Hi, next project: a teaching kit for university robotics labs. It's an exoskeleton for one arm that students assemble, wire, program and then wear. The labs run it for years with new students every term and pay for repairs themselves, so a broken part has to be replaceable on its own, with ordinary hand tools wherever possible. Plan on 150 kits a year. Parts and shop work should come to about €900 a kit, and there's no money for moulds.

The elbow is powered: at least 90° of bend, 25 N at the wrist for a few seconds, and it must lift 0.5 kg there. The shoulder must let the arm go 110° forward, 20° back, 50° outward and 25° inward. With the arm level it should be able to carry the device's own weight, and be adjustable to less. Students command it by the force between arm and device, and by muscle signals; extra muscle sensors come on 3.5 mm plugs. Our course software runs on the Arduino Nano 33 IoT (45 x 18 mm), and the labs charge 7.4 V lithium packs. One pack should last a 45-minute session and swap without tools.

It's worn indoors over clothes, by all sorts of people: 30 mm of adjustment at the shoulder's width, 25 mm in upper-arm length, arms up to 350 mm round, waists up to 1050 mm. Keep it under 4 kg. Students will be rough, so it has to survive 25 N sideways at the wrist of the straight arm, and 10 N m against the end of any joint's travel. The wearer needs a switch within reach that cuts the motor, and the motor must never start by itself at power-on. We start with the left arm, but I want most of the metal parts to serve a right-arm version later.

---

**What the arm asks of the frame**

Two loads size nearly everything. The sideways push of 25 N acts on a straight arm. With every slide drawn out, the wrist is about 0.62 m below the upper shoulder hinge, so the back frame sees about 15 N m. The other load is 10 N m against any stop.

The weight has to go to the trunk. A device strapped to the arm alone would be cheaper, but the wearer would carry all of it at the shoulder. So I take a padded vest with a steel plate on its back, and two struts that arch over the shoulder to a hinge above it. The struts are 2.66 mm steel sheet, joined at the tips by a solid aluminium bar of 25.4 x 12.7 mm, so that both share the moment. At 150 kits without moulds, laser-cut S355 suits the frame. The covers are printed in PETG.

Battery and electronics could ride on the back, but then the motor's supply would cross two moving hinges. I put them on the upper arm. The 96 g pack lies 119 mm from the shoulder axis and costs 0.096 x 9.81 x 0.119 = 0.11 N m, which is cheaper than a cable that wears out.

**A shoulder that follows**

Two passive hinges do it: one upright, leaning 13° with the shoulder's slope, and one across the body. A second motor could carry the weight better, but it brings another driver, more battery, more cost and a second hazard. A flat spiral spring carries the arm instead. Strip of 15.9 x 1.6 mm, about 760 mm long, gives E b t³/12L = 25.5 N mm a degree.

The spring's lift falls as the arm rises, just when the weight pulls harder. A cam or linkage would correct that, with more pieces and pinch points. I accept the straight line and give the shaft's flange three settings, 45° apart. Level, they give 1.1, 2.3 and 3.4 N m; I estimate that the device needs 2.8. The highest gives 5.8 N m hanging and 6.4 at the rear stop, where the strip sees 6M/bt² = 945 MPa, about 1050 with the coil's curvature. A 6 mm hexagon key sets it with the drum closed.

On every setting an empty arm would swing up if let go. An index plunger therefore locks the link, hanging or at 120°, before the cuffs are opened. The user has to remember it, and a loose arm can strike a face. A catch must hold the pin out only while the arm cuff is closed. The cuff must open at any angle, so that nobody is trapped, and the pin then springs into the next of a row of holes.

Each hinge turns on two thin ball bearings, 6900 above and 6901 at the drum, to keep the shoulder low. Their centres are only 10 and 9 mm apart, so the sideways push loads them with about 15.5/0.010 = 1550 N and 13.2/0.009 = 1470 N. That is at or over their static ratings, roughly 1.3 and 1.5 kN. They turn slowly and the push is rare, but this is the weakest point of the shoulder. A slow ball bearing that needn't run quietly may take about twice its static rating, and the upper pair takes 1550/1300 = 1.2 times.

**The upper arm and a powered elbow**

The arm plate is bent by the sideways push. At its outer clamp screw the lever is 460 mm, so M = 11.5 N m. The net width there is about 28 mm, and 3.42 mm sheet sees about 210 MPa. In 2.66 mm it would be about 350 MPa, next to the yield of 355. So the plate and the upper link get the thicker sheet, and 18 slots in the plate win back weight and let heat out.

At the elbow, 25 N at a cuff drawn out to 217.5 mm asks for 5.4 N m, and the forearm unit's own weight, held level, for about 0.5 more. A 35 kg cm servo stalls at 3.4. A 60 kg cm hobby servo gives 5 for seconds, which leaves 4.5/0.2175 = 21 N there. So I take one of 80 kg cm, which stalls at 7.6 N m on 7.4 V, gives 5 x 80/60 = 6.7 for seconds and 2 without end. It gets its torque by more reduction, at the same current, since pack, switch and servo plug end at 10 A. It has its own driver and a position wire, and a lab can reorder it. A motor on the back with a cable drive would lighten the arm, but its friction would spoil the force lessons.

The forearm link turns on the servo's own shaft. A separate elbow bearing would be stronger, but thicker and dearer. Instead, a printed shroud fills the space between plate and link, with 0.5 mm of play. When the wearer pushes sideways, the link leans on it and the spline no longer takes everything.

Software can't be trusted with an elbow, so a stainless pin runs in a curved slot in the link's tail and ends the travel at 0 and 100°. At 28 mm radius, 10 N m is 357 N. It acts 4.6 mm from the pin's shoulder and bends the 6 mm section to 78 MPa. A printed guard closes the slot toward the skin.

Force could be read from the motor's current, but the 370:1 gearbox hides it in friction. A 10 kg bar load cell is therefore the only path from link to wrist cuff. It sits on a milled aluminium carrier that slides 40 mm along the link.

**Power that stays off**

The rocker switch stands at the top of the arm housing, where the other hand finds it, and cuts the 7.4 V rail. The servo's supply also passes a latched transistor that only the blue button closes, so nothing moves at power-on. A resettable fuse that holds 4 A, about 3.2 N m, ends a stall, and a 50 °C cut-out on the servo's case drops the latch. There is no brake: with the power cut, only gearbox friction holds the forearm.

The pack lies in a holder that carries its own socket. It plugs straight into the board, so no lead moves when students swap it through a snap-in hatch. The one cable across the elbow loops outside it between two glands. It has a plug at each end, and slits in both covers let it be laid in, so cable and load cell can be changed separately.

**Building it and turning it over**

Back frame, shoulder unit and arm are built separately. The shoulder unit then goes on the upper hinge with three screws, and the arm clamps to the upper link with two. The spring goes in almost slack, with the link on its upper stop, and is wound only under the lid.

For the right arm, the back plate has slots on both sides and the shoulder bracket has its holes doubled. Upper link, arm plate, forearm link, pivot block and spring are turned over. The arm cover and the board are left-handed and would need their own versions.

**Against the brief**

- Cost: not costed; parts and shop work must be priced against the €900 before release. One servo, a spring at the shoulder, laser-cut sheet and printed covers serve it. No moulds: met.
- Elbow bend: met, 100°.
- 25 N at the wrist: met in torque at 7.4 V. With the cuff at its far end and the forearm level it takes 25 x 0.2175 + 0.5 = 5.94 N m, of the 6.7 that the servo gives for seconds. That needs 7.4 x 5.94/6.7 = 6.6 V at the servo, at about 7.5 A: the pack's voltage drop must be worked out. How many seconds the 4 A fuse allows is to be tested.
- Lifting 0.5 kg: met, the wearer's own forearm not counted. At the far end it takes 1.1 N m, plus about 0.5 for the forearm unit, of the 6.7 available. Holding it level there stays under the 2 N m that the servo gives without end.
- Shoulder: 125° forward and 25° back, met. Outward it reaches 60° from straight ahead, but only with the arm raised: these two hinges can't lift a hanging arm straight out to the side. Whether the 50° mean that must be asked of the buyer, as it would take a third hinge. Inward it reaches 30° with the arm raised; hanging, the cuff meets the vest first, but there the wearer's own trunk bars the way too. 30° against 25: met.
- Carrying its own weight: 3.4 N m on the top setting against an estimated 2.8. Drawn out by 28 mm, some 1.4 kg of arm adds 0.4, too close for an estimate. The straight arm's moment must be summed piece by piece, and the spring made stiffer if it passes 3.4; to be tested with the arm drawn out. Adjustable to less: met, 2.3 and 1.1 N m.
- Two 3.5 mm jacks, the controller and 7.4 V: met. Force and muscle commands: to be tested on the first board.
- Session: at 2 N m the servo draws about 2.5 A, so 2.5 Ah lasts just under an hour; to be tested. Swap without tools: met.
- Fit: 40 mm in width, 30 mm in length, arms to 400 mm and waists to about 1200 mm, met.
- Mass: I worked to 2.9 kg. The groups add up to about 3.3, still under 4; to be weighed.
- Sideways push: the steel stays under yield, with the shoulder bracket highest at an estimated 250 MPa. The upper hinge's bearings take 1.2 times their static rating, of the 2 that a slow hinge allows; both hinges' bearings, the spline and the shroud are to be tested.
- 10 N m at the stops: to be tested, as the vest may slip first.
- Switch: met. No start at power-on: provided for, to be tested on the first board.
- Repair: most pieces come off with hexagon keys, spanners and circlip pliers. The bearings and the pressed-in pins need a press. The controller, jacks and buttons are soldered to the board and need an iron; the controller must get sockets, so that it pulls out by hand.
- Years of use: not shown. The spring's fatigue life at 1050 MPa must be worked out from the strip's strength, and the servo and elbow cable tested for wear.
- Right arm: met for most of the metal parts.

**A loose arm**

The model that follows doesn't have the catch. Opening the cuffs safely is therefore missed, and that holds up its release, since someone can be hurt. Two things have to be worked out: how the closed strap, on a thin arm or a thick one, holds the pin against its spring over the 30 mm of arm length, and how closely the holes can follow each other, as those for the right arm lie among them.

design.py (build123d, millimetres) builds the pieces and their assembly, and ends with product, the parts list, where each made piece names the folder of its shop programs. Its other words: bodies: what moves as one, the first standing still; joins: how the copies of a body hold; joints: a tree, each at 0 in the pose drawn; after: joints that move first; holds_by: the pair that keeps a setting, or hand, or load; stops: copies that meet at the end of a range; springs: their two ends; cables: drawn only; order: each copy with the way it comes from, and how far; show: about six seconds of the product at work; stands: false if it is held, hung or bolted down; mounted: what a wall, door or bench holds; yearly: how many are made in a year; spec: the ratings, loads, sizes and flows of such a product; drives: what moves each axis; tools: tool points with their payload. Part 1 of 4:

FILE: design.py
"""Arm exoskeleton, built for the left arm. The wearer faces -x."""
import functools
import math

from build123d import *


def sin(degrees):
    return math.sin(math.radians(degrees))


def cos(degrees):
    return math.cos(math.radians(degrees))


def tan(degrees):
    return math.tan(math.radians(degrees))


def polar(radius, angle):
    return radius * cos(angle), radius * sin(angle)


# ---------------------------------------------------------------- sizes

SHOULDER_HEIGHT = 309  # above the lowest point, the elbow's cable gland
SLOPE = 13  # of the shoulder: the top of the bracket, the back frame and the shoulder pads follow it
SWING, SWING_RANGE = 18, (-30, 60)  # J1, outward from straight ahead
FLEXION, FLEXION_RANGE = 29, (-25, 125)  # J2, forward from hanging
ELBOW, ELBOW_RANGE = 64, (0, 100)  # J3, bent from straight
WIDTH_TRAVEL, LENGTH_TRAVEL, CUFF_TRAVEL = (-15, 25), (-2, 28), (-20, 20)

# Stock and fasteners. The stops are sized for 10 N m, an estimate of what the vest passes on before it slips,
# and the frame for 25 N sideways at the wrist of the straight arm, which is 15 N m at the struts.
# The forearm turns on the servo's own shaft; when it is pushed sideways, the link leans on the elbow's shroud.
# Screws in steel and aluminium get medium thread locker, except the one that clamps the cuff's slide.
T, ARM_T = 2.66, 3.42  # 12 and 10 gauge steel sheet; the thicker for the upper link and the arm plate
BEND_R, BRACKET_BEND_R = 3, 4  # in S235 and in S355
WALL, GAP = 2.2, 0.3  # printed covers
CLEAR = {3: 3.4, 4: 4.5, 5: 5.5}
PITCH = {2.5: 0.45, 3: 0.5, 4: 0.7, 5: 0.8, 8: 0.75, 12: 1.5}
INSERT_L, INSERT_HOLE = 4, 7.5
CAP_HEAD = {3: (5.5, 3, 2.5), 4: (7, 4, 3), 5: (8.5, 5, 4)}  # ISO 4762: across, high, key
BUTTON_HEAD = {2.5: (4.7, 1.4, 1.5), 3: (5.7, 1.65, 2), 4: (7.6, 2.2, 2.5), 5: (9.5, 2.75, 3)}  # ISO 7380
SINK_D = 6.72  # ISO 10642 M3
DOWEL_PRESS, BEARING_PRESS, LEAD_IN = 0.02, 0.008, 0.3  # journals are k5, bearing bores H7
PILOT_PLAY = 0.4  # of a hub in a laser-cut hole
BLOCK_L, BLOCK_W, BLOCK_PITCH, BLOCK_FLANGE, BLOCK_TONGUE, BLOCK_RISE, TRACK_W = 38, 12, 14, 2.5, 7, 2.2, 7.4  # sliding block and its slot
THICK_WASHER = (4.3, 12, 1.6)  # DIN 7349 M4

# J1, measured from the underside of the bracket's top: x rearward, y inboard, z up the axis
J1_BEARING = (10, 22, 6, 13.8, 14.4)  # 6900-2Z: bore, outside, width, shoulders of the rings
J1_SPACER = 4
HOUSING_D, HOUSING_H, HOUSING_LIP_D = 40, 17.5, 18
HOUSING_TAP = 9
TOP_SCREWS = [polar(14, 90 + 120 * k) for k in range(3)]
HOUSING_SCREWS = [polar(15.5, 30 + 120 * k) for k in range(3)]
SWING_STOP_R, SWING_GROOVE_W, SWING_GROOVE_H, SWING_PIN = 15.5, 5.4, 3.5, (5, 16)
PIN_FOOT_D, PIN_COLLAR_D, PIN_PRESS, PIN_TIP, PIN_GROOVE = 12, 13.5, 0.04, 2.5, (7, 0.95)  # groove for DIN 6799 7
J1_BLOCK_R, J1_BLOCK_H, J1_BLOCK_TOP, J1_ARM_W, J1_ARM_END = 22, 12, -18.5, 18, 68

# Back frame, in the same axes
BACK_X, PAD_T = 93, 5  # inner face of the vest's back
PLATE_X = BACK_X + PAD_T
TIP_BOLTS, TIP_Z = (47, 61), J1_BLOCK_TOP - J1_BLOCK_H / 2
CHANNEL_W, CHANNEL_LEG, CHANNEL_HOLE = 44, 21, 14  # the slider, outside
CROSS_BAR, CROSS_TAP = (25.4, 12.7), 12
SLIDER_Z, SLIDER_L, SLIDER_PITCH = -119, 42, 24
CHANNEL_Y = J1_BLOCK_R + T + CHANNEL_W / 2
STRUT_FOOT = (PLATE_X + T + CHANNEL_LEG + 1, SLIDER_Z - SLIDER_L / 2)
STRUT_BACK = [30, (31, 30), 85, (59, 10), 26]  # flats, and bends as (angle, radius)
STRUT_FRONT = [(40, -32, 5), (64, -32, 16), (PLATE_X + T + 1.5, -94, 14)]
SLEEVE_T, SLEEVE_R, SLEEVE_SIDE, SLEEVE_L, SLEEVE_ENDS = 2, 3, 12, 72, (4, 4)
BAR_TIP, BAR_W, BAR_FLARE, STEM_W, STEM_END = 4, 44, 14, 110, -148
STEM_WINDOW, WINDOW_Z = (66, 66), (-32, -106)
PLATE_SCREWS = [(y, z) for y in (-44, 44) for z in (-78, -138)]
STANDOFF_D, STANDOFF_L = 7.1, 6  # self-clinching, M4; the washer on its end squeezes the padding by a third

# Vest, from the shoulder's height
MIDDLE = 240  # the wearer's spine
PANEL = [(108, -266, 20), (152, -208, 30), (143, -125, 150), (144, -42, 15)]  # half of its outline
WEB_T, WEB_W, BELT_W, BAR_D = 1.5, 25, 38, 3
POCKET_Z, POCKET_ENDS, POCKET_SEAM, POCKET_RAMP = (-180, -76), (4, 4), 16, 20
LINING_W, LINING_T, LINING_Z, LINING_WELL = 140, 10, (-190, -54), 14
PAD_FOOT, PAD_ENDS = -180, (8, 20)
PAD_PATH = [65, (-90, 78), 6, (-40, 40), 24, (-28, 50), 50, (-22, 70), 42]
PAD_EDGES = [(8, 128), (4, 140), (0, 58), (0, 56), (0, 55), (0, 55), (0, 55), (2, 57), (4, 57), (6, 52)]
RAIL_Y = 28
PATCH_W, PATCH_BACK, PATCH_TURN = 34, 10, 28
WING_Y, WING_ENDS = 215, (5, 10)
WING_PATH = [32, (-90, 60), 52, (-45, 70), 14]
WING_EDGES = [(-264, -204), (-264, -204), (-244, -184), (-224, -164), (-190, -130), (-186, -126)]
BELT_Z, BELT_LAP, BELT_R, BELT_FOLD = -161, 14, 30, 16
SIDE_TOP, SIDE_FOOT, SIDE_R, SIDE_FLAT = -56, -208, 14, 21
SIDE_LAP, SIDE_TAIL, LOCK_SPAN, LOCK_LOOP_L = 16, 100, 18, 24
BUCKLE_SPAN = {WEB_W: 48, BELT_W: 58}  # from bar to bar

# Shoulder unit, from J2 on the back of the drum cover: x rearward, y up, z outward
BRACKET_R, BRACKET_W, BRACKET_H, BRACKET_TOP, BRACKET_NOSE = 42, 70, 78, 74, 20.5
COVER_T, COVER_W, COVER_EDGE = 12, 77, 3
TOP_T, TOP_NOSE, TOP_EDGE = 8, 24, 2
DRUM_R, DRUM_H, DRUM_WALL, LID_T = 45, 33, 1.5, 3
DRUM_BLEND, LID_EDGE = 2, 1.5
PEG_R, PEG_TURN, PEG_SLOT, PEG_RECESS, KEYHOLE_D = 40, 22, 2.8, 5.6, 5.8
BOSS_W, BOSS_REACH, BOSS_FOOT_REACH, BOSS_FOOT_H = 8, 36, 33, 10  # in the drum
COVER_SCREWS = [(-37, 0), (37, 0), (-27, 58), (27, 58)]
J2_BEARING = (12, 24, 6, 15.8, 16.4)  # 6901-2Z
J2_SPACER, J2_FLOOR = 3, -5.5
J2_STACK = J2_FLOOR + 2 * J2_BEARING[2] + J2_SPACER
SEAT_D, SEAT_FLANGE, SEAT_BOSS_D, SEAT_SPIGOT_D, SEAT_LIP, SEAT_LIP_D, SEAT_END = 52, 7, 32, 30, 1.5, 21, 12.5
SEAT_SCREWS = [polar(21, 60 * k) for k in range(6)]
BORE_GROOVE, SHAFT_GROOVE = (25.2, 1.3), (11.5, 1.1)  # DIN 472 24 and DIN 471 12
RETAINER_Z = J2_STACK + J2_SPACER  # a second spacer lifts the shaft's circlip clear of the lugs of the bore's
LINK_Z = -8  # outer face of the upper link
FLANGE_D, FLANGE_T, FLANGE_PCD, COLLAR_D, SHAFT_END, TANG_SLOT = 38, 3, 28, 15.5, 32.5, 1.7
KEY_AF, KEY_DEPTH, KEY_PILOT = 6, 7, (6.2, 10)  # socket in the flange, by which the spring is wound
STRIP_T, STRIP_W, SPRING_Z, SPRING_PRELOAD, PRELOAD_STEP = 1.6, 15.875, 13.8, 106, 45  # 25.5 N mm a degree
TANG_L, TANG_OUT, TANG_R, EYE_TURN, EYE_TAIL, EYE_PLAY = 12, 6.5, 3.2, 190, 3.5, 0.1
HALF_TURNS, COIL_PITCH, COIL_GROWTH, COIL_OUTER = 12, 2.5, 0.38, 35  # the pitch grows with each turn, as the outer turns close the most
ANCHOR_ANGLE, ANCHOR_SPAN, ANCHOR_W, ANCHOR_PIN, ANCHOR_PIN_Z = 110, 28, 9.5, (5, 35), -2.6  # its span is an angle of the coil
STOP_R, STOP_D, STOP_L, BUFFER_D, BUFFER_GRIP = 32, 10, 10, 20, 0.3
PARK_R, PARK_ANGLE, PARK_FLEXIONS = 30, 110, (0, 120)  # the parking pin on the link, and where it locks J2
PARK_PIN_D, PARK_STROKE, PARK_THREAD = 5, 5, (8, 7)  # M8 x 0.75 index plunger

TANG_SKEW = math.degrees(math.atan2(TANG_R, TANG_OUT))
COIL_R = math.hypot(TANG_OUT, TANG_R) + TANG_R
COIL_REACH = [*[COIL_R + COIL_PITCH * k / 2 + COIL_GROWTH * k * k / 8 for k in range(HALF_TURNS)], COIL_OUTER]
COIL = [(-180, (a + b) / 2) for a, b in zip(COIL_REACH, COIL_REACH[1:])]
EYE_R = (ANCHOR_PIN[0] + EYE_PLAY + STRIP_T) / 2
SPRING_PATH = [TANG_L, (-90 - TANG_SKEW, TANG_R), *COIL, (EYE_TURN, EYE_R), EYE_TAIL]
EYE_AT = Vector(polar(COIL_OUTER + EYE_R, ANCHOR_ANGLE))
PROP_AT = Vector(polar(COIL_OUTER - COIL[-1][1], ANCHOR_ANGLE)) + Vector(polar(COIL[-1][1] - (ANCHOR_PIN[0] + STRIP_T) / 2, ANCHOR_ANGLE + ANCHOR_SPAN))
ANCHOR_AT, ANCHOR_PITCH = (EYE_AT + PROP_AT) / 2, (EYE_AT - PROP_AT).length
SPRING_TURN = ANCHOR_ANGLE + TANG_SKEW + 180 * HALF_TURNS
CLIP_Z = SPRING_Z + STRIP_W + 0.2

# Upper arm, from J2 on the plate's outer face: x toward the elbow, y rearward of the housing's middle, z outward
HOUSING_OFFSET, TRACK_Y = 15, 14  # the housing behind J2, and the slide behind the housing's middle
BLOCK_X = 24
CLAMP_X = (BLOCK_X - BLOCK_PITCH, BLOCK_X + BLOCK_PITCH)
LINK_HUB_R, LINK_EAR_R, LINK_END, LINK_W = 21, 35, 77, 24
TONGUE_W, TONGUE_FLARE = 28, (11, 6)
TONGUE_R, TONGUE_KNEE, TONGUE_KNEE_W = 9, 36, 33  # widest at the outer clamp screw, behind the drum
PLATE_HOLE_D = 3.6  # coarse clearance for M3, as the laser cuts no hole under the sheet's thickness
VENT_W, VENT_PITCH, VENT_ROWS = 8, 11.5, [(94, 134, 6), (148, 164, 6), (178, 206, 6), (178, 219, 4)]  # in the plate: from, to, and how many side by side
ARM_TOP, ARM_KNEE, ARM_W, ARM_ROUND, ARM_R, ARM_CORNER = 80, 232, 90, 283, 33, 9
ARM_WALL_H, ARM_CHAMFER, ARM_H = 28, 4.5, 35
FACE_INSET, FACE_KNEE, FACE_ROUND, FACE_R = 6.5, 188, 287, 21
ARM_SCREWS = [(x, side * y) for x, y in ((116, 38.5), (246, 35)) for side in (-1, 1)]
PILOTS, PILOT_D = [(104, -38.5), (256, 32.5)], 4  # pegs that find the cover's place on the plate
HATCH_Y, HATCH_W, HATCH_END, HATCH_R, HATCH_PROUD = -6.5, 46, 106, 5, 1
RAIL_Z, RAIL_T, RAIL_OUT = 31.2, 1.6, 1.5
CATCH_W, CATCH_END, BARB = 18, 120, 1
FINGER_X, FINGER_W, FINGER_Z, FINGER_PLAY = 92, 2.5, 28.8, 0.15
GUIDE_X, GUIDE_T, LEDGE_END, LEDGE_W, KERB_H, KEEPER_X = 108, 1.2, 152, 2.2, 8, (126, 152)  # the bay that keeps the battery from the board
LEDGE_DIP, LEDGE_LOW, LEDGE_RAMP = (114, 138), 1, 6  # where the holder's nose goes down as it is tilted
SWITCH_AT, SWITCH_PLINTH, SWITCH_BODY = (29.5, 16), 4, (12.7, 19, 11)
PANEL_X, PANEL_H, PANEL_T, PANEL_SUNK, PANEL_LAP, PANEL_PLAY = (138, 228), 26, 1.6, 1.1, 1.5, 0.2
JACK_X, USB_X, BUTTON_X = (152.5, 166), 183, (205.5, 220.5)
JACK_SIZE, JACK_OFFSET = (8.2, 14, 12.3), 0.8  # SJ1-3533NG, whose body is off its nose's middle
JACK_RISE, JACK_SETBACK, USB_RISE, BUTTON_RISE, USB_WINDOW = 7, 0.8, 5, 4, (14, 9)
GLAND_Z, GLAND_WALL, GLAND_THREAD, GLAND_L, GLAND_AF = 14, 3.5, 7, 17, 15  # M12 x 1.5
GLAND_SLIT = 4.4  # from each gland's hole to the cover's rim, for laying the cable in
ELBOW_X = 281
SERVO_SIZE, SERVO_NOSE, SERVO_FOOT, SERVO_LUG, SERVO_PITCH = (65, 30, 48), 15, 30, (84, 4), (75, 17)
SERVO_X = ELBOW_X + SERVO_NOSE - SERVO_SIZE[0] / 2
SERVO_TOP = SERVO_FOOT - SERVO_SIZE[2]
SERVO_SCREWS = [(SERVO_X + a * SERVO_PITCH[0] / 2, b * SERVO_PITCH[1] / 2) for a in (-1, 1) for b in (-1, 1)]
SPLINE_D, SPLINE_TEETH, SPLINE_DEPTH, SPLINE_L, OUTPUT_D = 8, 15, 0.4, 6, 10  # 15T spline of large servos
ELBOW_STOP_R, ELBOW_STOP_D, ELBOW_STOP_FOOT_D, ELBOW_SLOT_W, ELBOW_TAIL = 28, 6, 10, 7, 4
SHROUD_R, SHROUD_T, SHROUD_PLAY = 29, 2.5, 0.5
SHROUD_SCREWS = [(ELBOW_X, side * 22) for side in (-1, 1)]
CUT_OUT_X, CUT_OUT_Z, CUT_OUT_SIZE = 240, 24.5, (20, 3.6, 7.5)
HOLDER_X, HOLDER_Y, HOLDER_Z, HOLDER_SIZE, HOLDER_WALL, PULL_TAB = 83, -4.4, 4, (72.4, 41, 12), 1.5, (14, 23)
PACK_SIZE, PACK_PLAY = (68, 37, 19), 0.5  # two 18650 cells side by side, in shrink sleeve
DOCK_X, DOCK_Y, DOCK_SIZE, DOCK_NOSE = 170, 10, (9, 9.9, 5.2), (6, 8.4, 3.8)  # XT30 plug on the board, and the socket's nose that enters it
DOCK_BODY_L, DOCK_CUP, DOCK_ARM_W, DOCK_BOND = 6.4, (2.4, 4), 12.2, 0.1  # XT30 socket, its solder cups, the holder's arm round it and the glue between
BOARD_Z, BOARD_T = 9, 1.6
BOARD_TOP = BOARD_Z + BOARD_T
BOARD_OUTLINE = [(140, -42, 2), (227, -42, 2), (227, 39, 2), (165, 39, 2), (165, 17.5, 1), (171, 17.5, 1), (171, 2.5, 1), (165, 2.5, 1), (165, -27, 1), (140, -27, 2)]
BOARD_EDGE = BOARD_OUTLINE[0][1]
BOARD_SCREWS = [(144, -35), (213, -29), (171, 33), (221, 29)]
VH, PH = 3.96, 2  # pitches of the JST plugs
PLUG_SIZE = {VH: (4.5, 8.5, 14), PH: (3.9, 4.5, 8)}  # length beyond the poles, deep, high
SOCKETS = {"switch": (193, 33), "servo": (206, 14.5), "cut-out": (213, 35), "cell": (219, -8), "muscle": (220, -19)}
PLUGS = {"switch": (2, VH), "servo": (4, VH), "cut-out": (2, PH), "cell": (4, PH), "muscle": (3, PH)}  # poles and pitch: no two are alike
JACK_PINS, DOCK_PINS = [(0.9, 1.2), (-1.1, 3.6), (-1.1, 9.1)], [(13.1, 2.5), (13.1, -2.5)]  # from the jack's shoulder and the plug's mouth
LEAD_HOLE, LEAD_HOLE_D = (234, -27), 10
CUFF_X, CUFF_Z, CUFF_R, STRAP_W, STRAP_T, STRAP_ENDS = 156, -68, 45, 38, 1.5, (3, 3)  # the limb's axis passes the servo's horn at 39
SADDLE_HALF, SADDLE_WALL, SADDLE_CHEEK, SADDLE_FOOT, CUFF_PAD_T = 46, 2.4, 4, 34, 5
SADDLE_SCREWS = [(CUFF_X + a * 15, b * 11) for a in (-1, 1) for b in (-1, 1)]

# Forearm, from J3 on the link's outer face: x toward the wrist, y to the elbow's point, z outward
FORE_Z = SERVO_TOP - 1
FORE_W, FORE_HUB_R, FORE_SLOT_W, FORE_SLOT_X = 30, 16.5, 3.4, 66
HORN_HUB_D, HORN_W, HORN_T, HORN_SINK, HORN_SCREWS = 13, 16, 5.5, 1.7, (16, 30)
GUARD_T, GUARD_GROOVE, GUARD_WEB, GUARD_SCREWS = 3.5, 1.6, (-10.5, 12), [(-16, -7), (-16, 7)]
FORE_COVER = [(97, 15), (131, 29.5), (187, 26.5)]
FORE_ROUND, FORE_R, FORE_H, FORE_EDGE, FORE_END_EDGE = 212.5, 19, 23, 4, 1.5
NOTCH_W, NOTCH_H, FORE_GLAND = 6, 14.5, (5, 11.5)
SENSOR_L, SENSOR_SIDE = 80, 12.7  # 10 kg bar load cell
SENSOR_FIXED, SENSOR_FREE = (135, 150), (190, 205)
CARRIER_T, CARRIER_WALL, CARRIER_X = 4.5, 6, (107, 129, 156)
SENSOR_Z = CARRIER_T + 1 + SENSOR_SIDE / 2
CARRIER_PINS, CARRIER_SCREW, FORE_SCREWS = (112, 132), 122, [(126, -19.5), (126, 19.5)]
COUPLER_AT, COUPLER_SIZE = (146, 9.8), (10, 4.4, 8)  # the plug in the load cell's lead
WRIST_X, SHELL_W, SHELL_T, SHELL_Z, SHELL_LUG = sum(SENSOR_FREE) / 2, 38, 4.5, -4, 7
WRIST_R, SHELL_SEAT, SHELL_ARM = 35.5, 40, (29, 58)
WRIST_STRAP_W, WRIST_PAD_X, WRIST_PAD_T = 50, (167, 234), 4
BRIDGE_HALF, BRIDGE_T, BRIDGE_CHEEK, TUNNEL_PLAY = 18, 3, 3, 0.4
LAP, LAP_TURN, LAP_SIDE, LAP_STEP = 14, 36, 4, STRAP_T + 0.25  # a cuff strap's hooks close on its loops along a flat and round the bends
WRIST_Z = SHELL_Z - SHELL_T - WRIST_R
RIB_X, RIB_Y, RIB_Z = (176.5, 179.5), (-25, -8.5), -1.5  # the link's end stops on this rib of the cover, short of the wrist shell
FORE_END = RIB_X[0] + CUFF_TRAVEL[0]

# Muscle sensor
EMG_AT, EMG_FACING, EMG_TURN = (-40, 66, 4), (-0.6, -0.8, -0.1), -25
EMG_SNAPS, EMG_LEAD, EMG_T = [(-13, 8), (13, 8), (0, -13)], (0, -4), 1.6
SNAP_STUD = [(1.6, 0), (1.6, 0.8), (1.95, 1.2), (1.95, 1.8), (1.4, 2.4), (0, 2.4)]  # 3.9 mm electrode stud

# ---------------------------------------------------------------- places

UP = (Align.CENTER, Align.CENTER, Align.MIN)
DOWN = (Align.CENTER, Align.CENTER, Align.MAX)
AHEAD = (Align.MIN, Align.CENTER, Align.CENTER)
BEHIND = (Align.MAX, Align.CENTER, Align.CENTER)
FLIP = Rot(180, 0, 0)
VEST = Pos(0, 0, SHOULDER_HEIGHT)
SQUARE = VEST * Rot(90, 0, 0)
YOKE = VEST * Pos(0, T, BRACKET_H) * Rot(SLOPE, 0, 0) * Pos(0, BRACKET_TOP, 0)
TOP_ON_DRUM = SQUARE.inverse() * YOKE
TOP = YOKE * Rot(0, 0, SWING)
DRUM = TOP * TOP_ON_DRUM.inverse()
SHAFT = DRUM * Rot(0, 0, SPRING_TURN)
LINK = DRUM * Rot(0, 0, -90 - FLEXION) * Pos(0, 0, LINK_Z - ARM_T)
ARM = LINK * Pos(0, HOUSING_OFFSET, 0)
FORE = ARM * Pos(ELBOW_X, 0, FORE_Z) * Rot(0, 0, -ELBOW)
BACK = VEST * Location(Plane((PLATE_X, MIDDLE, 0), x_dir=(0, 1, 0), z_dir=(1, 0, 0)))  # x across, y up, z rearward
YOKE_ON_BACK = BACK.inverse() * YOKE
FLANGE_SCREWS = [polar(FLANGE_PCD / 2, SPRING_TURN + FLEXION + PRELOAD_STEP + 90 * k) for k in range(4)]  # on the link
FLANGE_HOLES = [polar(FLANGE_PCD / 2, turn) for turn in range(2 * PRELOAD_STEP, 360 - PRELOAD_STEP, PRELOAD_STEP)]  # on the shaft


def frame(origin, x, z):
    return Location(Plane(origin, x_dir=x, z_dir=z))


def point(place, *xyz):
    return (place * Pos(*xyz)).position


def way(place, *xyz):
    return point(place, *xyz) - place.position


def across(vector):
    return Vector(vector.X, -vector.Y, vector.Z)


def other_side(place):
    """The place on the wearer's right, for a piece that is mirrored or symmetric about its XY plane."""
    return frame(across(place.position) + Vector(0, 2 * MIDDLE, 0), across(way(place, 1, 0, 0)), -across(way(place, 0, 0, 1)))


def stations(path):
    """The start of each step of a path of flats and bends, and its end. It sets out along x; positive bends turn toward y."""
    places = [Location()]
    for step in path:
        if isinstance(step, tuple):
            side = math.copysign(step[1], step[0])
            places.append(places[-1] * Pos(0, side) * Rot(0, 0, step[0]) * Pos(0, -side))
        else:
            places.append(places[-1] * Pos(step, 0))
    return places


def run_of(step):
    return math.radians(abs(step[0])) * step[1] if isinstance(step, tuple) else step


def lifted(path, lift):
    """The path that runs beside this one, so far to its left."""
    return [(s[0], s[1] - lift * math.copysign(1, s[0])) if isinstance(s, tuple) else s for s in path]


# ---------------------------------------------------------------- sketches and forms that several pieces share


def outline(*corners):
    """A face through corners (x, y), or (x, y, radius) where they are rounded."""
    turning = sum(a[0] * b[1] - b[0] * a[1] for a, b in zip(corners, corners[1:] + corners[:1]))
    with BuildSketch() as sketch:
        Polygon(*[c[:2] for c in (corners if turning > 0 else corners[::-1])], align=None)
        for x, y, *radius in corners:
            if radius and radius[0]:
                fillet(sketch.vertices().sort_by_distance((x, y, 0))[0], radius[0])
    return sketch.sketch


def both_sides(half):
    """Corners on the +y side, and their mirror images."""
    return [*half, *[(x, -y, *rest) for x, y, *rest in half[::-1] if y]]


def nose(corner, centre, radius):
    """The corner on the x axis whose rounding is the circle about centre, reached by a tangent from corner."""
    reach = math.hypot(centre - corner[0], corner[1])
    taper = math.asin(corner[1] / reach) - math.asin(radius / reach)
    return centre + radius / math.sin(taper), 0, radius


def inset(half, by):
    """Half an outline that starts square to the x axis, moved inward."""
    path = [Vector(half[0][0], 0), *[Vector(*c[:2]) for c in half]]
    normals = [(b - a).normalized().cross(Vector(0, 0, 1)) for a, b in zip(path, path[1:])]
    normals.append(across(normals[-1]))
    moved = [p + (a + b) * by / (1 + a.dot(b)) for p, a, b in zip(path[1:], normals, normals[1:])]
    return [(p.X, p.Y if c[1] else 0, max(c[2] - by, 1)) for p, c in zip(moved, half)]


def band(path, thickness, edges, ends=(0, 0)):
    """A strip along a path, between two heights in z at each station; ends: the radii of its first and last corners."""
    edges = edges if isinstance(edges, list) else [edges] * (len(path) + 1)
    with BuildPart() as strip:
        for k, (step, place) in enumerate(zip(path, stations(path))):
            (a0, a1), (b0, b1) = edges[k], edges[k + 1]
            if not isinstance(step, tuple):
                first, last = ends[0] * (k == 0), ends[1] * (k == len(path) - 1)
                flat = outline((0, a0, first), (step, b0, last), (step, b1, last), (0, a1, first))
                extrude(place * Pos(0, thickness / 2) * Rot(90, 0, 0) * flat, thickness)
                continue
            sections = []
            for f in [i / 8 for i in range(9)]:
                low, high = a0 + (b0 - a0) * f, a1 + (b1 - a1) * f
                cut = outline((-thickness / 2, low), (thickness / 2, low), (thickness / 2, high), (-thickness / 2, high))
                sections.append(place * stations([(step[0] * f, step[1])])[1] * Plane.YZ.location * cut)
            if (a0, a1) == (b0, b1):
                revolve(sections[0], Axis(point(place, 0, math.copysign(step[1], step[0])), (0, 0, math.copysign(1, step[0]))), abs(step[0]))
            else:
                loft(sections)
    return strip.part


def turned(*profile):
    """A round piece about z, from its half section (radius, z)."""
    with BuildPart() as piece:
        revolve(Plane.XZ * outline(*profile), Axis.Z)
    return piece.part


def ring(bore, outside, height, edge=0.0):
    a, b = bore / 2, outside / 2
    if not edge:
        return turned((a, 0), (b, 0), (b, height), (a, height))
    return turned((a, 0), (b - edge, 0), (b, edge), (b, height - edge), (b - edge, height), (a, height))


def other_hand(left):
    with BuildPart() as right:
        add(left.mirror(Plane.XY))
    return right.part


def tap_hole(size, depth):
    """A blind tapped hole downward from z = 0, with the tap drill's run-out and point."""
    core, floor = (size - PITCH[size]) / 2, -depth - 4 * PITCH[size]
    return turned((0, 0), (size / 2, 0), (size / 2, -depth), (core, -depth), (core, floor), (0, floor - core * tan(31)))


def post(profile):
    """A stepped pin that stands on z = 0, tapped M4 in its foot."""
    with BuildPart() as piece:
        add(turned((0, profile[0][1]), *profile, (0, 0)))
        add(FLIP * tap_hole(4, HOUSING_TAP), mode=Mode.SUBTRACT)
    return piece.part


# ---------------------------------------------------------------- vest

PAD = YOKE * frame((BACK_X - PAD_T / 2, 0, PAD_FOOT), (0, 0, 1), (0, 1, 0))
PAD_STATIONS = [PAD * place for place in stations(PAD_PATH)]
ON_PAD = (PAD_T + WEB_T) / 2
RAIL_PATH = lifted([*PAD_PATH[2:-1], PAD_PATH[-1] - 6], ON_PAD)
RAIL = PAD_STATIONS[2] * Pos(0, ON_PAD, RAIL_Y)
RAIL_SLIDE = PAD_STATIONS[4] * Pos(PAD_PATH[4] / 2, ON_PAD, RAIL_Y)
PATCH_PATH = lifted([PATCH_BACK + PAD_PATH[2], (-PATCH_TURN, PAD_PATH[3][1])], ON_PAD + WEB_T)
PATCH = RAIL * Pos(-PATCH_BACK, WEB_T)
WING = VEST * frame((BACK_X - PAD_T / 2, WING_Y, 0), (0, -1, 0), (0, 0, 1))
WING_STATIONS = [WING * place for place in stations(WING_PATH)]
LOOP_R, LOOP_TURN = (BAR_D + WEB_T) / 2, 20
LOOP = [(180 + LOOP_TURN, LOOP_R), (BAR_D - 0.1 - (LOOP_R + 4) * (1 - cos(LOOP_TURN))) / sin(LOOP_TURN), (-LOOP_TURN, 4)]  # round the buckle's bar
LOOP_BACK = [(-step[0], step[1]) if isinstance(step, tuple) else step for step in LOOP]
LOOP_L, LAYER = -stations(LOOP)[-1].position.X, WEB_T + 0.1


def to_buckle(start, lead, bend, width):
    """A strap's path from start to the buckle on the wearer's middle, round its bar, and back as the tail that sets its length."""
    straight = MIDDLE - BUCKLE_SPAN[width] / 2 - (start * stations([lead, bend])[-1]).position.Y
    angle, radius = lifted([bend], LAYER)[0]
    return [lead, bend, straight, *LOOP, straight - LOOP_L, (-angle, radius), lead]


def with_spare(path):
    """The same path with a tail that is folded forth and back on itself once more."""
    lead, bend = path[:2]
    (angle, third), (_, fourth) = (lifted([bend], k * LAYER)[0] for k in (2, 3))
    return [*path[:-1], lead + BELT_FOLD, *LOOP_BACK, lead + BELT_FOLD - LOOP_L, (angle, third), LOOP_L + 2, *LOOP, 2, (-angle, fourth), lead]


def buckle_place(start, path, width):
    return start * stations(path)[3] * Pos(BUCKLE_SPAN[width] / 2, LOOP_R)


BELT = WING_STATIONS[-1] * Pos(-BELT_LAP, ON_PAD, BELT_Z)
BELT_PATH = with_spare(to_buckle(BELT, BELT_LAP + 24, (-180 - WING_PATH[1][0] - WING_PATH[3][0], BELT_R), BELT_W))
BELT_SLIDE = BELT * Pos(BELT_LAP + 12, 0)

CHEST_NORMAL = way(PAD_STATIONS[6], 0, 1, 0)
CHEST_ALONG = (Vector(0, 1, 0) - CHEST_NORMAL * CHEST_NORMAL.Y).normalized()
CHEST = frame(point(PAD_STATIONS[6], PAD_PATH[6] / 2, ON_PAD + WEB_T, RAIL_Y - WEB_W / 2), CHEST_ALONG, CHEST_ALONG.cross(CHEST_NORMAL))
CHEST_PATH = to_buckle(CHEST, 50, (math.degrees(math.asin(CHEST_NORMAL.Y)), 60), WEB_W)

SIDE_START = point(PAD_STATIONS[8], 12, ON_PAD + WEB_T, RAIL_Y + WEB_W / 2)
SIDE_END = point(WING_STATIONS[2], 16, ON_PAD, 0)
SIDE = frame((SIDE_START.X, SIDE_START.Y, SHOULDER_HEIGHT), (0, -1, 0), (0, 0, 1))
SIDE_PATH = [SIDE_START.Y - SIDE_END.Y - SIDE_R, (90, SIDE_R), SIDE_FLAT]
SIDE_RUNS = [sum(map(run_of, SIDE_PATH[:k])) for k in range(4)]
SIDE_REST = SIDE_END.X - SIDE_START.X - SIDE_R - SIDE_FLAT
SIDE_FALL = math.degrees(math.atan2(SIDE_TOP - SIDE_FOOT, SIDE_RUNS[-1] + SIDE_REST))
SIDE_EDGES = [tuple(SIDE_TOP - run * tan(SIDE_FALL) + side * WEB_W / 2 / cos(SIDE_FALL) for side in (-1, 1)) for run in SIDE_RUNS]
SLANT = stations(SIDE_PATH)[-1] * Pos(0, 0, sum(SIDE_EDGES[-1]) / 2) * Rot(0, SIDE_FALL, 0) * Pos(-SIDE_LAP, 0)
SLANT_PATH = [SIDE_LAP + SIDE_REST / cos(SIDE_FALL) - LOCK_SPAN / 2, *LOOP_BACK, SIDE_TAIL]
LOCK = SIDE * SLANT * Pos(SLANT_PATH[0] + LOCK_SPAN / 2, -LOOP_R)
LOCK_LOOP_PATH = [LOCK_LOOP_L, *LOOP, LOCK_LOOP_L - LOOP_L]
LOCK_LOOP = LOCK * Pos(LOCK_SPAN / 2 + LOCK_LOOP_L, LOOP_R) * Rot(0, 0, 180)

POCKET_BEND = (POCKET_RAMP, 6)
POCKET_RISE = (T - 2 * POCKET_BEND[1] * (1 - cos(POCKET_RAMP))) / sin(POCKET_RAMP)
POCKET_PATH = [POCKET_SEAM, POCKET_BEND, POCKET_RISE, (-POCKET_RAMP, 6), STEM_W + 2, (-POCKET_RAMP, 6), POCKET_RISE, POCKET_BEND, POCKET_SEAM]
POCKET = BACK * frame((stations(POCKET_PATH)[-1].position.X / 2, 0, WEB_T / 2), (-1, 0, 0), (0, 1, 0))


def make_back_panel():
    """Padded back of the vest."""
    with BuildPart() as panel:
        extrude(outline(*PANEL, *[(-y, z, r) for y, z, r in PANEL[::-1]]), PAD_T)
        with Locations(*PLATE_SCREWS):
            Hole((STANDOFF_D + GAP) / 2)
    return panel.part


def make_back_lining():
    """Fills the back between the pads; the heads of the plate's screws lie deep in its wells."""
    half, (foot, peak) = LINING_W / 2, LINING_Z
    with BuildPart() as lining:
        shoulder = peak - half * tan(SLOPE)
        extrude(outline((-half, foot, 20), (half, foot, 20), (half, shoulder, 10), (0, peak, 40), (-half, shoulder, 10)), LINING_T)
        with Locations(*PLATE_SCREWS):
            Hole(LINING_WELL / 2)
    return lining.part


def make_plate_pocket():
    return band(POCKET_PATH, WEB_T, POCKET_Z, POCKET_ENDS)


@functools.cache
def make_left_shoulder_pad():
    """Runs from the back, where the two pads form the yoke, over the shoulder to the chest."""
    return band(PAD_PATH, PAD_T, PAD_EDGES, PAD_ENDS)


def make_right_shoulder_pad():
    return other_hand(make_left_shoulder_pad())


@functools.cache
def make_left_waist_pad():
    return band(WING_PATH, PAD_T, WING_EDGES, WING_ENDS)


def make_right_waist_pad():
    return other_hand(make_left_waist_pad())


@functools.cache
def make_left_side_strap():
    """From the end of the shoulder pad under the arm and through the ladder lock; its tail takes the shoulder loop in or lets it out by 80."""
    with BuildPart() as strap:
        add(band(SIDE_PATH, WEB_T, SIDE_EDGES))
        add(SLANT * band(SLANT_PATH, WEB_T, (-WEB_W / 2, WEB_W / 2)))
    return strap.part


def make_right_side_strap():
    return other_hand(make_left_side_strap())


def make_lock_loop():
    """Sewn shut onto the waist pad, below the swing of the arm's cuff; it carries the ladder lock."""
    return band(LOCK_LOOP_PATH, WEB_T, (-WEB_W / 2, WEB_W / 2))


def make_shoulder_webbing():
    return band(RAIL_PATH, WEB_T, (-WEB_W / 2, WEB_W / 2))


def make_shoulder_patch():
    """Sewn over the webbing's upper end."""
    return band(PATCH_PATH, WEB_T, (-PATCH_W / 2, PATCH_W / 2))


def make_chest_strap():
    return band(CHEST_PATH, WEB_T, (-WEB_W / 2, WEB_W / 2))


def make_waist_belt():
    """Its spare length lies folded in the slide; let out, the vest closes round 1200."""
    return band(BELT_PATH, WEB_T, (-BELT_W / 2, BELT_W / 2))


def make_buckle(width):
    """Side-release buckle, closed: the webbing runs along x and loops round the two ladder bars, which grip it."""
    span, wide = BUCKLE_SPAN[width], width + 8
    with BuildPart() as buckle:
        with BuildSketch(Plane.XZ):
            RectangleRounded(span + 5, wide, 3)
            with Locations((-span / 2 - 1, 0), (span / 2 + 1, 0)):
                Rectangle(11, width + 1, mode=Mode.SUBTRACT)
        extrude(amount=3.2, both=True)
        with BuildSketch(Plane.XZ):
            RectangleRounded(span - 16, wide + 1, 3)
        extrude(amount=5, both=True)
        with Locations((-span / 2, 0, 0), (span / 2, 0, 0)):
            Cylinder(BAR_D / 2, width + 2)
        with BuildSketch(Plane.XZ):  # finger notches
            with Locations((3, wide / 2 + 4), (3, -wide / 2 - 4)):
                Circle(10)
        extrude(amount=6, both=True, mode=Mode.SUBTRACT)
        with BuildSketch(Plane.XZ):  # the plug's spring arms
            with Locations((3, wide / 2 - 4), (3, -wide / 2 + 4)):
                Ellipse(7, 3.5)
        extrude(amount=2.5, both=True)
        with Locations((-span / 2 + 12, 5, 0), (-span / 2 + 12, -5, 0)):  # seam between plug and socket
            Box(0.6, 2, wide + 2, mode=Mode.SUBTRACT)
    return buckle.part


def make_ladder_lock():
    """A sewn loop holds one bar; the side strap runs round the other, which grips it until the tab is lifted."""
    with BuildPart() as lock:
        with BuildSketch(Plane.XZ):
            with Locations((-2, 0)):
                RectangleRounded(LOCK_SPAN + 10, WEB_W + 7, 3)
            Rectangle(2 * LOCK_SPAN, WEB_W + 1, mode=Mode.SUBTRACT)
        extrude(amount=LOOP_R + WEB_T / 2, both=True)
        with Locations((-LOCK_SPAN / 2, 0, 0), (0, 0, 0), (LOCK_SPAN / 2, 0, 0)):
            Cylinder(BAR_D / 2, WEB_W + 2)
        with Locations((-LOCK_SPAN / 2 - 4, -LOOP_R - WEB_T / 2 - 1, 0)):
            Box(4, 2, WEB_W + 5)
    return lock.part


def make_adjuster(width, layers=1):
    """Three-bar slide: the webbing runs along x, under the outer bars and over the middle one."""
    top = WEB_T / 2 + (layers - 1) * LAYER
    with BuildPart() as slide:
        with BuildSketch(Plane.XZ.offset(WEB_T / 2 + 1.5)):
            RectangleRounded(20, width + 7, 3)
            Rectangle(22, width + 1, mode=Mode.SUBTRACT)
        extrude(amount=-top - WEB_T / 2 - 4)
        with Locations((-8, top + 1.25, 0), (8, top + 1.25, 0)):
            Box(3.5, 2.5, width + 2)
        with Locations((0, -WEB_T / 2 - 0.75, 0)):
            Box(4, 1.5, width + 2)
    return slide.part


# ---------------------------------------------------------------- back frame

SLIDER = YOKE * frame((PLATE_X + T, CHANNEL_Y, SLIDER_Z), (0, 1, 0), (1, 0, 0))
CROSS = YOKE * frame((sum(TIP_BOLTS) / 2, CHANNEL_Y, TIP_Z), (0, 1, 0), (0, 0, 1))
CROSS_HOLES = [(side * CHANNEL_W / 2, x - sum(TIP_BOLTS) / 2) for side in (-1, 1) for x in TIP_BOLTS]
SLIDER_BLOCKS = [(BLOCK_PITCH / 2, side * SLIDER_PITCH / 2) for side in (-1, 1)]
SLIDER_HOLES = [(side * x, y) for x, y in SLIDER_BLOCKS for side in (-1, 1)]  # two screws in each block, so that the long tongues keep the slider square
FOOT_BOLTS = [(PLATE_X + T + CHANNEL_HOLE, SLIDER_Z + y) for _, y in SLIDER_BLOCKS]
STRUT_Y = (J1_BLOCK_R, J1_BLOCK_R + T + CHANNEL_W)
STRUT_EDGE = Pos(*STRUT_FOOT) * Rot(0, 0, 90)
STRUT_SLOPE = YOKE * Pos(0, CHANNEL_Y, 0) * Rot(90, 0, 0) * STRUT_EDGE * stations(STRUT_BACK)[2]
SLEEVE_PATH = [SLEEVE_SIDE, (90, SLEEVE_R), CHANNEL_W + 2 * T, (90, SLEEVE_R), SLEEVE_SIDE]
SLEEVE_EDGES = (-SLEEVE_L / 2, SLEEVE_L / 2)
SLEEVE = STRUT_SLOPE * frame((STRUT_BACK[2] / 2, SLEEVE_SIDE + SLEEVE_R - SLEEVE_T / 2, -SLEEVE_PATH[2] / 2 - SLEEVE_R), (0, -1, 0), (-1, 0, 0))


def on_back(y, z):
    """A point of the sloping frame, on the back plate."""
    return tuple(point(YOKE_ON_BACK, PLATE_X, y, z))[:2]


def make_back_plate():
    """T-shaped; each arm has two slots along the shoulder's slope, for a left or a right arm."""
    high, low = on_back(BAR_TIP, SLIDER_Z + BAR_W / 2), on_back(BAR_TIP, SLIDER_Z - BAR_W / 2)
    crest = -STEM_W / 2
    left = [(crest, STEM_END, 15), (crest, low[1] + (crest - low[0]) * tan(SLOPE) - BAR_FLARE, 15), (*low, 8), (*high, 8), (crest, high[1] + (crest - high[0]) * tan(SLOPE), 40)]
    length = WIDTH_TRAVEL[1] - WIDTH_TRAVEL[0] + BLOCK_L
    with BuildPart() as plate:
        extrude(outline(*left, *[(-y, z, r) for y, z, r in left[::-1]]), T)
        with BuildSketch():
            with Locations(*[on_back(CHANNEL_Y + x - sum(WIDTH_TRAVEL) / 2, SLIDER_Z + y) for x, y in SLIDER_BLOCKS]):
                RectangleRounded(length, TRACK_W, 1, rotation=SLOPE)
            mirror(about=Plane.YZ)
            with Locations(*[(0, z) for z in WINDOW_Z]):
                RectangleRounded(*STEM_WINDOW, 12)
            with Locations(*PLATE_SCREWS):
                Circle(STANDOFF_D / 2)
        extrude(amount=T, mode=Mode.SUBTRACT)
    return plate.part


def channel_leg(length, pitch):
    """One leg of a U bracket, y up from the outside of its base."""
    with BuildSketch() as leg:
        add(outline((-length / 2, T + BEND_R), (length / 2, T + BEND_R), (length / 2, CHANNEL_LEG, 4), (-length / 2, CHANNEL_LEG, 4)))
        with Locations((-pitch / 2, CHANNEL_HOLE), (pitch / 2, CHANNEL_HOLE)):
            Circle(CLEAR[5] / 2, mode=Mode.SUBTRACT)
    return leg.sketch


def channel(length, pitch):
    half, inner = CHANNEL_W / 2, CHANNEL_W / 2 - T
    top = T + BEND_R + 1
    section = outline((-half, top), (-half, 0, BEND_R + T), (half, 0, BEND_R + T), (half, top), (inner, top), (inner, T, BEND_R), (-inner, T, BEND_R), (-inner, top))
    with BuildPart() as bracket:
        extrude(Plane.XZ * section, length / 2, both=True)
        for x in (-half, inner):
            extrude(Plane.YZ.offset(x) * channel_leg(length, pitch), T)
    return bracket.part


def make_width_slider():
    with BuildPart() as slider:
        add(channel(SLIDER_L, SLIDER_PITCH))
        with Locations(*SLIDER_HOLES):
            Hole(CLEAR[4] / 2)
    return slider.part


def make_cross_bracket():
    """A solid bar between the struts' tips, so that both struts share the pivot's moment."""
    with BuildPart() as bracket:
        Box(CHANNEL_W, *CROSS_BAR)
        with Locations(*[Pos(x, y) * Rot(0, math.copysign(90, x), 0) for x, y in CROSS_HOLES]):
            add(tap_hole(5, CROSS_TAP), mode=Mode.SUBTRACT)
    return bracket.part


def make_strut():
    """Arches from the slider over the shoulder."""
    places = [STRUT_EDGE * place for place in stations(STRUT_BACK)]
    back = [(*tuple(point(place, step[1] * tan(step[0] / 2), 0))[:2], step[1]) for place, step in zip(places, STRUT_BACK) if isinstance(step, tuple)]
    with BuildPart() as strut:
        extrude(outline((*STRUT_FOOT, 6), *back, (STRUT_FRONT[0][0], back[-1][1], 5), *STRUT_FRONT, (STRUT_FRONT[-1][0], STRUT_FOOT[1], 6)), T)
        with Locations(*FOOT_BOLTS, *[(x, TIP_Z) for x in TIP_BOLTS]):
            Hole(CLEAR[5] / 2)
    return strut.part


def make_strut_sleeve():
    """Keeps hair off the struts."""
    return band(SLEEVE_PATH, SLEEVE_T, SLEEVE_EDGES, SLEEVE_ENDS)


def make_sliding_block():
    """T-nut: the flange lies under z = 0, the tongue runs in a slot along x. The back uses two holes side by side, the arm the outer two."""
    with BuildPart() as block:
        with BuildSketch():
            RectangleRounded(BLOCK_L, BLOCK_W, 1.5)
        extrude(amount=-BLOCK_FLANGE)
        with BuildSketch():
            RectangleRounded(BLOCK_L, BLOCK_TONGUE, 1.5)
        extrude(amount=BLOCK_RISE)
        with GridLocations(BLOCK_PITCH, 0, 3, 1):
            Hole(4 / 2)
    return block.part


# ---------------------------------------------------------------- J1

J1_FLOOR = -2 * J1_BEARING[2] - J1_SPACER
SWING_PIN_AT = polar(SWING_STOP_R, 180 + sum(SWING_RANGE) / 2)
SWING_PIN_TOP = -HOUSING_H + SWING_GROOVE_H - 0.5
SWING_GROOVE_HALF = (SWING_RANGE[1] - SWING_RANGE[0]) / 2 - math.degrees((SWING_GROOVE_W - SWING_PIN[0]) / 2 / SWING_STOP_R)


def make_pivot_block():
    """Turned over, it serves the right arm."""
    side = J1_BLOCK_R - J1_ARM_W
    with BuildPart() as block:
        with BuildSketch() as plan:
            Circle(J1_BLOCK_R)
            add(outline((0, side), (J1_ARM_END, side, 2), (J1_ARM_END, J1_BLOCK_R, 2), (0, J1_BLOCK_R)))
            fillet(plan.vertices().sort_by_distance((J1_BLOCK_R, side, 0))[0], 8)
            Circle(PIN_FOOT_D / 2, mode=Mode.SUBTRACT)
            with Locations(SWING_PIN_AT):
                Circle((SWING_PIN[0] - DOWEL_PRESS) / 2, mode=Mode.SUBTRACT)
        extrude(amount=-J1_BLOCK_H)
        with Locations(*[Pos(x, J1_BLOCK_R, -J1_BLOCK_H / 2) * Rot(-90, 0, 0) for x in TIP_BOLTS]):
            Hole(CLEAR[5] / 2, J1_ARM_W + 1)
        with Locations((0, 0, 0)):
            CounterSinkHole(PIN_FOOT_D / 2, PIN_FOOT_D / 2 + LEAD_IN, counter_sink_angle=90)
    return block.part

def pivot_pin_profile():
    foot, collar, journal, bottom = (PIN_FOOT_D + PIN_PRESS) / 2, PIN_COLLAR_D / 2, (J1_BEARING[0] + BEARING_PRESS) / 2, J1_BLOCK_TOP - J1_BLOCK_H
    return [(journal - 0.5, PIN_TIP), (journal, PIN_TIP - 0.5), (journal, J1_FLOOR), (collar - 0.3, J1_FLOOR), (collar, J1_FLOOR - 0.3),
            (collar, J1_BLOCK_TOP), (foot, J1_BLOCK_TOP), (foot, bottom + 0.5), (foot - 0.5, bottom)]


def make_pivot_pin():
    """Pressed into the block up to its collar, which carries the lower bearing."""
    profile = pivot_pin_profile()
    with BuildPart() as pin:
        add(turned((0, profile[0][1]), *profile, (0, profile[-1][1])))
        add(ring(PIN_GROOVE[0], PIN_FOOT_D, PIN_GROOVE[1]), mode=Mode.SUBTRACT)
    return pin.part


def housing_profiles():
    """Its outside and its bore, both from the top."""
    outer, seat, lip = HOUSING_D / 2, J1_BEARING[1] / 2, HOUSING_LIP_D / 2
    outside = [(outer - 0.5, 0), (outer, -0.5), (outer, 0.5 - HOUSING_H), (outer - 0.5, -HOUSING_H)]
    return outside, [(seat + LEAD_IN, 0), (seat, -LEAD_IN), (seat, J1_FLOOR), (lip, J1_FLOOR), (lip, -HOUSING_H)]


def swing_groove():
    """The stop pin runs in it."""
    with BuildSketch() as groove:
        with BuildLine(mode=Mode.PRIVATE):
            track = CenterArc((0, 0), SWING_STOP_R, 180 - SWING_GROOVE_HALF, 2 * SWING_GROOVE_HALF)
        SlotArc(track, SWING_GROOVE_W)
    return groove.sketch


def make_pivot_housing():
    outside, bore = housing_profiles()
    with BuildPart() as housing:
        add(turned(*outside, *bore[::-1]))
        with Locations(*TOP_SCREWS):
            add(tap_hole(3, HOUSING_TAP), mode=Mode.SUBTRACT)
        with Locations(*HOUSING_SCREWS):
            add(tap_hole(4, HOUSING_TAP), mode=Mode.SUBTRACT)
        with BuildSketch(Plane.XY.offset(-HOUSING_H)):
            add(swing_groove())
        extrude(amount=SWING_GROOVE_H, mode=Mode.SUBTRACT)
    return housing.part


def spacer_sizes(bearing, height, outer):
    """Bore, outside and height of the ring between two bearings' outer or inner rings."""
    return (bearing[1] - 3.5, bearing[1] - 0.1, height) if outer else (bearing[0] + 0.1, bearing[3] - 0.5, height)


def make_pivot_outer_spacer():
    return ring(*spacer_sizes(J1_BEARING, J1_SPACER, True))


def make_pivot_inner_spacer():
    return ring(*spacer_sizes(J1_BEARING, J1_SPACER, False))


# ---------------------------------------------------------------- shoulder unit and J2

BRACKET_BEND = 90 - SLOPE
BEND_BACK = BRACKET_BEND_R * tan(BRACKET_BEND / 2)
PARK_HOLES = [Vector(polar(PARK_R, PARK_ANGLE - 90 - flexion)) for flexion in PARK_FLEXIONS]
HANDED_HOLES = [(EYE_AT, ANCHOR_PIN[0] + PILOT_PLAY), (PROP_AT, ANCHOR_PIN[0] + PILOT_PLAY), (ANCHOR_AT, CLEAR[4]), *[(at, CLEAR[PARK_PIN_D]) for at in PARK_HOLES]]
BRACKET_HOLES = {**dict.fromkeys(COVER_SCREWS, CLEAR[3]), **dict.fromkeys(SEAT_SCREWS, CLEAR[4]), (0, STOP_R): CLEAR[5], (0, 0): SEAT_SPIGOT_D + PILOT_PLAY,
                 **{(side * at.X, at.Y): size for at, size in HANDED_HOLES for side in (-1, 1)}}  # for the left and the right arm
ANCHOR = DRUM * frame(ANCHOR_AT, EYE_AT - PROP_AT, (0, 0, 1))
ANCHOR_PINS = [(side * ANCHOR_PITCH / 2, 0) for side in (-1, 1)]
PARK_AT = polar(PARK_R, PARK_ANGLE)


def tapered(length, width, radius):
    """A tongue from a straight edge at y = -length to a round end about the origin."""
    x, y = polar(radius, math.degrees(math.atan2(-length, width / 2) + math.acos(radius / math.hypot(length, width / 2))))
    with BuildSketch() as tongue:
        with BuildLine():
            Polyline((-x, y), (-width / 2, -length), (width / 2, -length), (x, y))
            ThreePointArc((x, y), (0, radius), (-x, y))
        make_face()
    return tongue.sketch


def bracket_side():
    with BuildSketch() as side:
        add(Rot(0, 0, 180) * tapered(BRACKET_H - BEND_BACK, BRACKET_W, BRACKET_R))
        for at, size in BRACKET_HOLES.items():
            with Locations(at):
                Circle(size / 2, mode=Mode.SUBTRACT)
    return side.sketch


def bracket_top():
    with BuildSketch() as top:
        add(tapered(BRACKET_TOP - BEND_BACK, BRACKET_W, BRACKET_NOSE))
        Circle(HOUSING_LIP_D / 2, mode=Mode.SUBTRACT)
        with Locations(*TOP_SCREWS):
            Circle(CLEAR[3] / 2, mode=Mode.SUBTRACT)
        with Locations(*HOUSING_SCREWS):
            Circle(CLEAR[4] / 2, mode=Mode.SUBTRACT)
    return top.sketch


def make_shoulder_bracket():
    start = BRACKET_H - BEND_BACK
    with BuildPart() as bracket:
        extrude(bracket_side(), T, dir=(0, 0, -1))
        with BuildSketch(Plane.XZ.offset(-start)):
            with Locations((0, -T / 2)):
                Rectangle(BRACKET_W, T)
        revolve(axis=Axis((0, start, -T - BRACKET_BEND_R), (-1, 0, 0)), revolution_arc=BRACKET_BEND)
        extrude(TOP_ON_DRUM * bracket_top(), T)
    return bracket.part


def top_cover_plan(z, edge):
    """Its outer end is flush with the drum cover's face."""
    length = BRACKET_TOP + (T + COVER_T) / cos(SLOPE) - z * tan(SLOPE)
    corner = (edge - length, COVER_W / 2 - edge * 0.8, COVER_EDGE - edge / 2)
    return Plane.XY.offset(z) * Rot(0, 0, 90) * outline(*both_sides([corner, (15 - length, COVER_W / 2 - edge, 30), nose((15 - length, COVER_W / 2 - edge), 0, TOP_NOSE - edge)]))


def make_top_cover():
    pocket = BRACKET_TOP + T + 1.5
    with BuildPart() as cover:
        loft([top_cover_plan(0, 0), top_cover_plan(TOP_T - TOP_EDGE, 0), top_cover_plan(TOP_T, TOP_EDGE)], ruled=True)
        with BuildSketch():
            add(tapered(BRACKET_TOP - BEND_BACK, BRACKET_W + 2 * GAP, BRACKET_NOSE + GAP))
            add(outline(*[(side * (BRACKET_W / 2 + GAP), y) for side, y in ((-1, -pocket), (1, -pocket), (1, BEND_BACK - BRACKET_TOP), (-1, BEND_BACK - BRACKET_TOP))]))
        extrude(amount=T, mode=Mode.SUBTRACT)
        with BuildSketch():  # room for the pin's clip and the housing's screws
            Circle(HOUSING_LIP_D / 2 - 1)
            with Locations(*HOUSING_SCREWS):
                Circle(4.4)
        extrude(amount=T + 2.7, mode=Mode.SUBTRACT)
        with Locations(*[(x, y, TOP_T) for x, y in TOP_SCREWS]):
            CounterSinkHole(CLEAR[3] / 2, SINK_D / 2, counter_sink_angle=90)
    return cover.part


def make_drum_cover():
    sides = [(0.4 - DRUM_R, 0), (DRUM_R - 0.4, 0), (COVER_W / 2, BRACKET_H), (-COVER_W / 2, BRACKET_H)]
    foot, top = DRUM_R + DRUM_BLEND + 0.1, COVER_T + DRUM_BLEND + 0.1
    with BuildPart() as cover:
        extrude(outline(*sides), COVER_T)
        fillet(cover.edges().group_by(Axis.Z)[-1].sort_by(Axis.X)[::3], COVER_EDGE)
        split(bisect_by=Plane(TOP_ON_DRUM * Pos(0, 0, -GAP)), keep=Keep.BOTTOM)
        Cylinder(DRUM_R, DRUM_H, align=UP)
        with BuildPart():  # the blend from the drum into the flat face
            add(turned((0, COVER_T - 1), (foot, COVER_T - 1), (foot, COVER_T), (DRUM_R, COVER_T, DRUM_BLEND), (DRUM_R, top), (0, top)))
            extrude(outline(*[(x - math.copysign(COVER_EDGE + 0.1, x), y) for x, y in sides]), DRUM_H, mode=Mode.INTERSECT)
        with BuildSketch():
            Circle(DRUM_R - DRUM_WALL)
            with PolarLocations(BOSS_REACH + 10, 4):
                SlotOverall(20, BOSS_W, mode=Mode.SUBTRACT)
        extrude(amount=DRUM_H, mode=Mode.SUBTRACT)
        with BuildSketch():  # under the spring, two bosses reach in to the cover's screws
            with PolarLocations((BOSS_FOOT_REACH + DRUM_R - 1) / 2, 2):
                SlotOverall(DRUM_R - 1 - BOSS_FOOT_REACH, BOSS_W)
        extrude(amount=BOSS_FOOT_H)
        with Locations((0, STOP_R)):  # room for the head of the stop's screw
            Cylinder(BUTTON_HEAD[5][0] / 2 + 0.5, BUTTON_HEAD[5][1] + 0.5, align=UP, mode=Mode.SUBTRACT)
        with Locations(*COVER_SCREWS):
            Cylinder(4 / 2, INSERT_HOLE, align=UP, mode=Mode.SUBTRACT)
        with Locations(Plane.XY.offset(DRUM_H)), PolarLocations(PEG_R, 4):
            Cylinder(3.5 / 2, INSERT_HOLE, align=DOWN, mode=Mode.SUBTRACT)
    return cover.part


def make_drum_lid():
    """Goes over the four loosened screws and twists under their heads, which then clamp it."""
    with BuildPart() as lid:
        Cylinder(DRUM_R, LID_T, align=UP)
        fillet(lid.edges().sort_by(Axis.Z)[-1], LID_EDGE)
        for turn in range(0, 360, 90):
            with BuildLine(mode=Mode.PRIVATE):
                track = CenterArc((0, 0), PEG_R, turn - PEG_TURN, PEG_TURN)
            with BuildSketch(Plane.XY.offset(LID_T / 2)):
                SlotArc(track, PEG_RECESS)
            extrude(amount=LID_T, mode=Mode.SUBTRACT)
            with BuildSketch():
                SlotArc(track, PEG_SLOT)
                with Locations(polar(PEG_R, turn - PEG_TURN)):
                    Circle(KEYHOLE_D / 2)
            extrude(amount=LID_T, mode=Mode.SUBTRACT)
    return lid.part


def seat_profiles():
    """Its outside and its bore, both from the top."""
    bore, lip, end = J2_BEARING[1] / 2, SEAT_LIP_D / 2, J2_FLOOR - SEAT_LIP
    flange, boss, spigot = SEAT_D / 2, SEAT_BOSS_D / 2, SEAT_SPIGOT_D / 2
    outside = [(boss - 0.5, SEAT_END), (boss, SEAT_END - 0.5), (boss, SEAT_FLANGE), (flange - 0.5, SEAT_FLANGE), (flange, SEAT_FLANGE - 0.5),
               (flange, 0), (spigot, 0), (spigot, end + 0.5), (spigot - 0.5, end)]
    return outside, [(bore + LEAD_IN, SEAT_END), (bore, SEAT_END - LEAD_IN), (bore, J2_FLOOR), (lip, J2_FLOOR), (lip, end)]


def make_bearing_seat():
    outside, bore = seat_profiles()
    with BuildPart() as seat:
        add(turned(*outside, *bore[::-1]))
        with Locations((0, 0, J2_STACK)):
            Cylinder(BORE_GROOVE[0] / 2, BORE_GROOVE[1], align=UP, mode=Mode.SUBTRACT)
        with Locations(*SEAT_SCREWS):
            Hole(4 / 2)
    return seat.part


def shaft_profile():
    """The bearings slip over its end, and are tight only on the journal."""
    end, journal, collar, face = (J2_BEARING[0] - 0.03) / 2, (J2_BEARING[0] + BEARING_PRESS) / 2, COLLAR_D / 2, LINK_Z - ARM_T
    rim = [(FLANGE_D / 2 - 0.4, face), (FLANGE_D / 2, face - 0.4), (FLANGE_D / 2, face - FLANGE_T + 0.4), (FLANGE_D / 2 - 0.4, face - FLANGE_T)]
    return [(end - 0.5, SHAFT_END), (end, SHAFT_END - 0.5), (end, J2_STACK + SHAFT_GROOVE[1]), (journal, J2_STACK),
            (journal, J2_FLOOR), (collar - 0.3, J2_FLOOR), (collar, J2_FLOOR - 0.3), (collar, face), *rim]
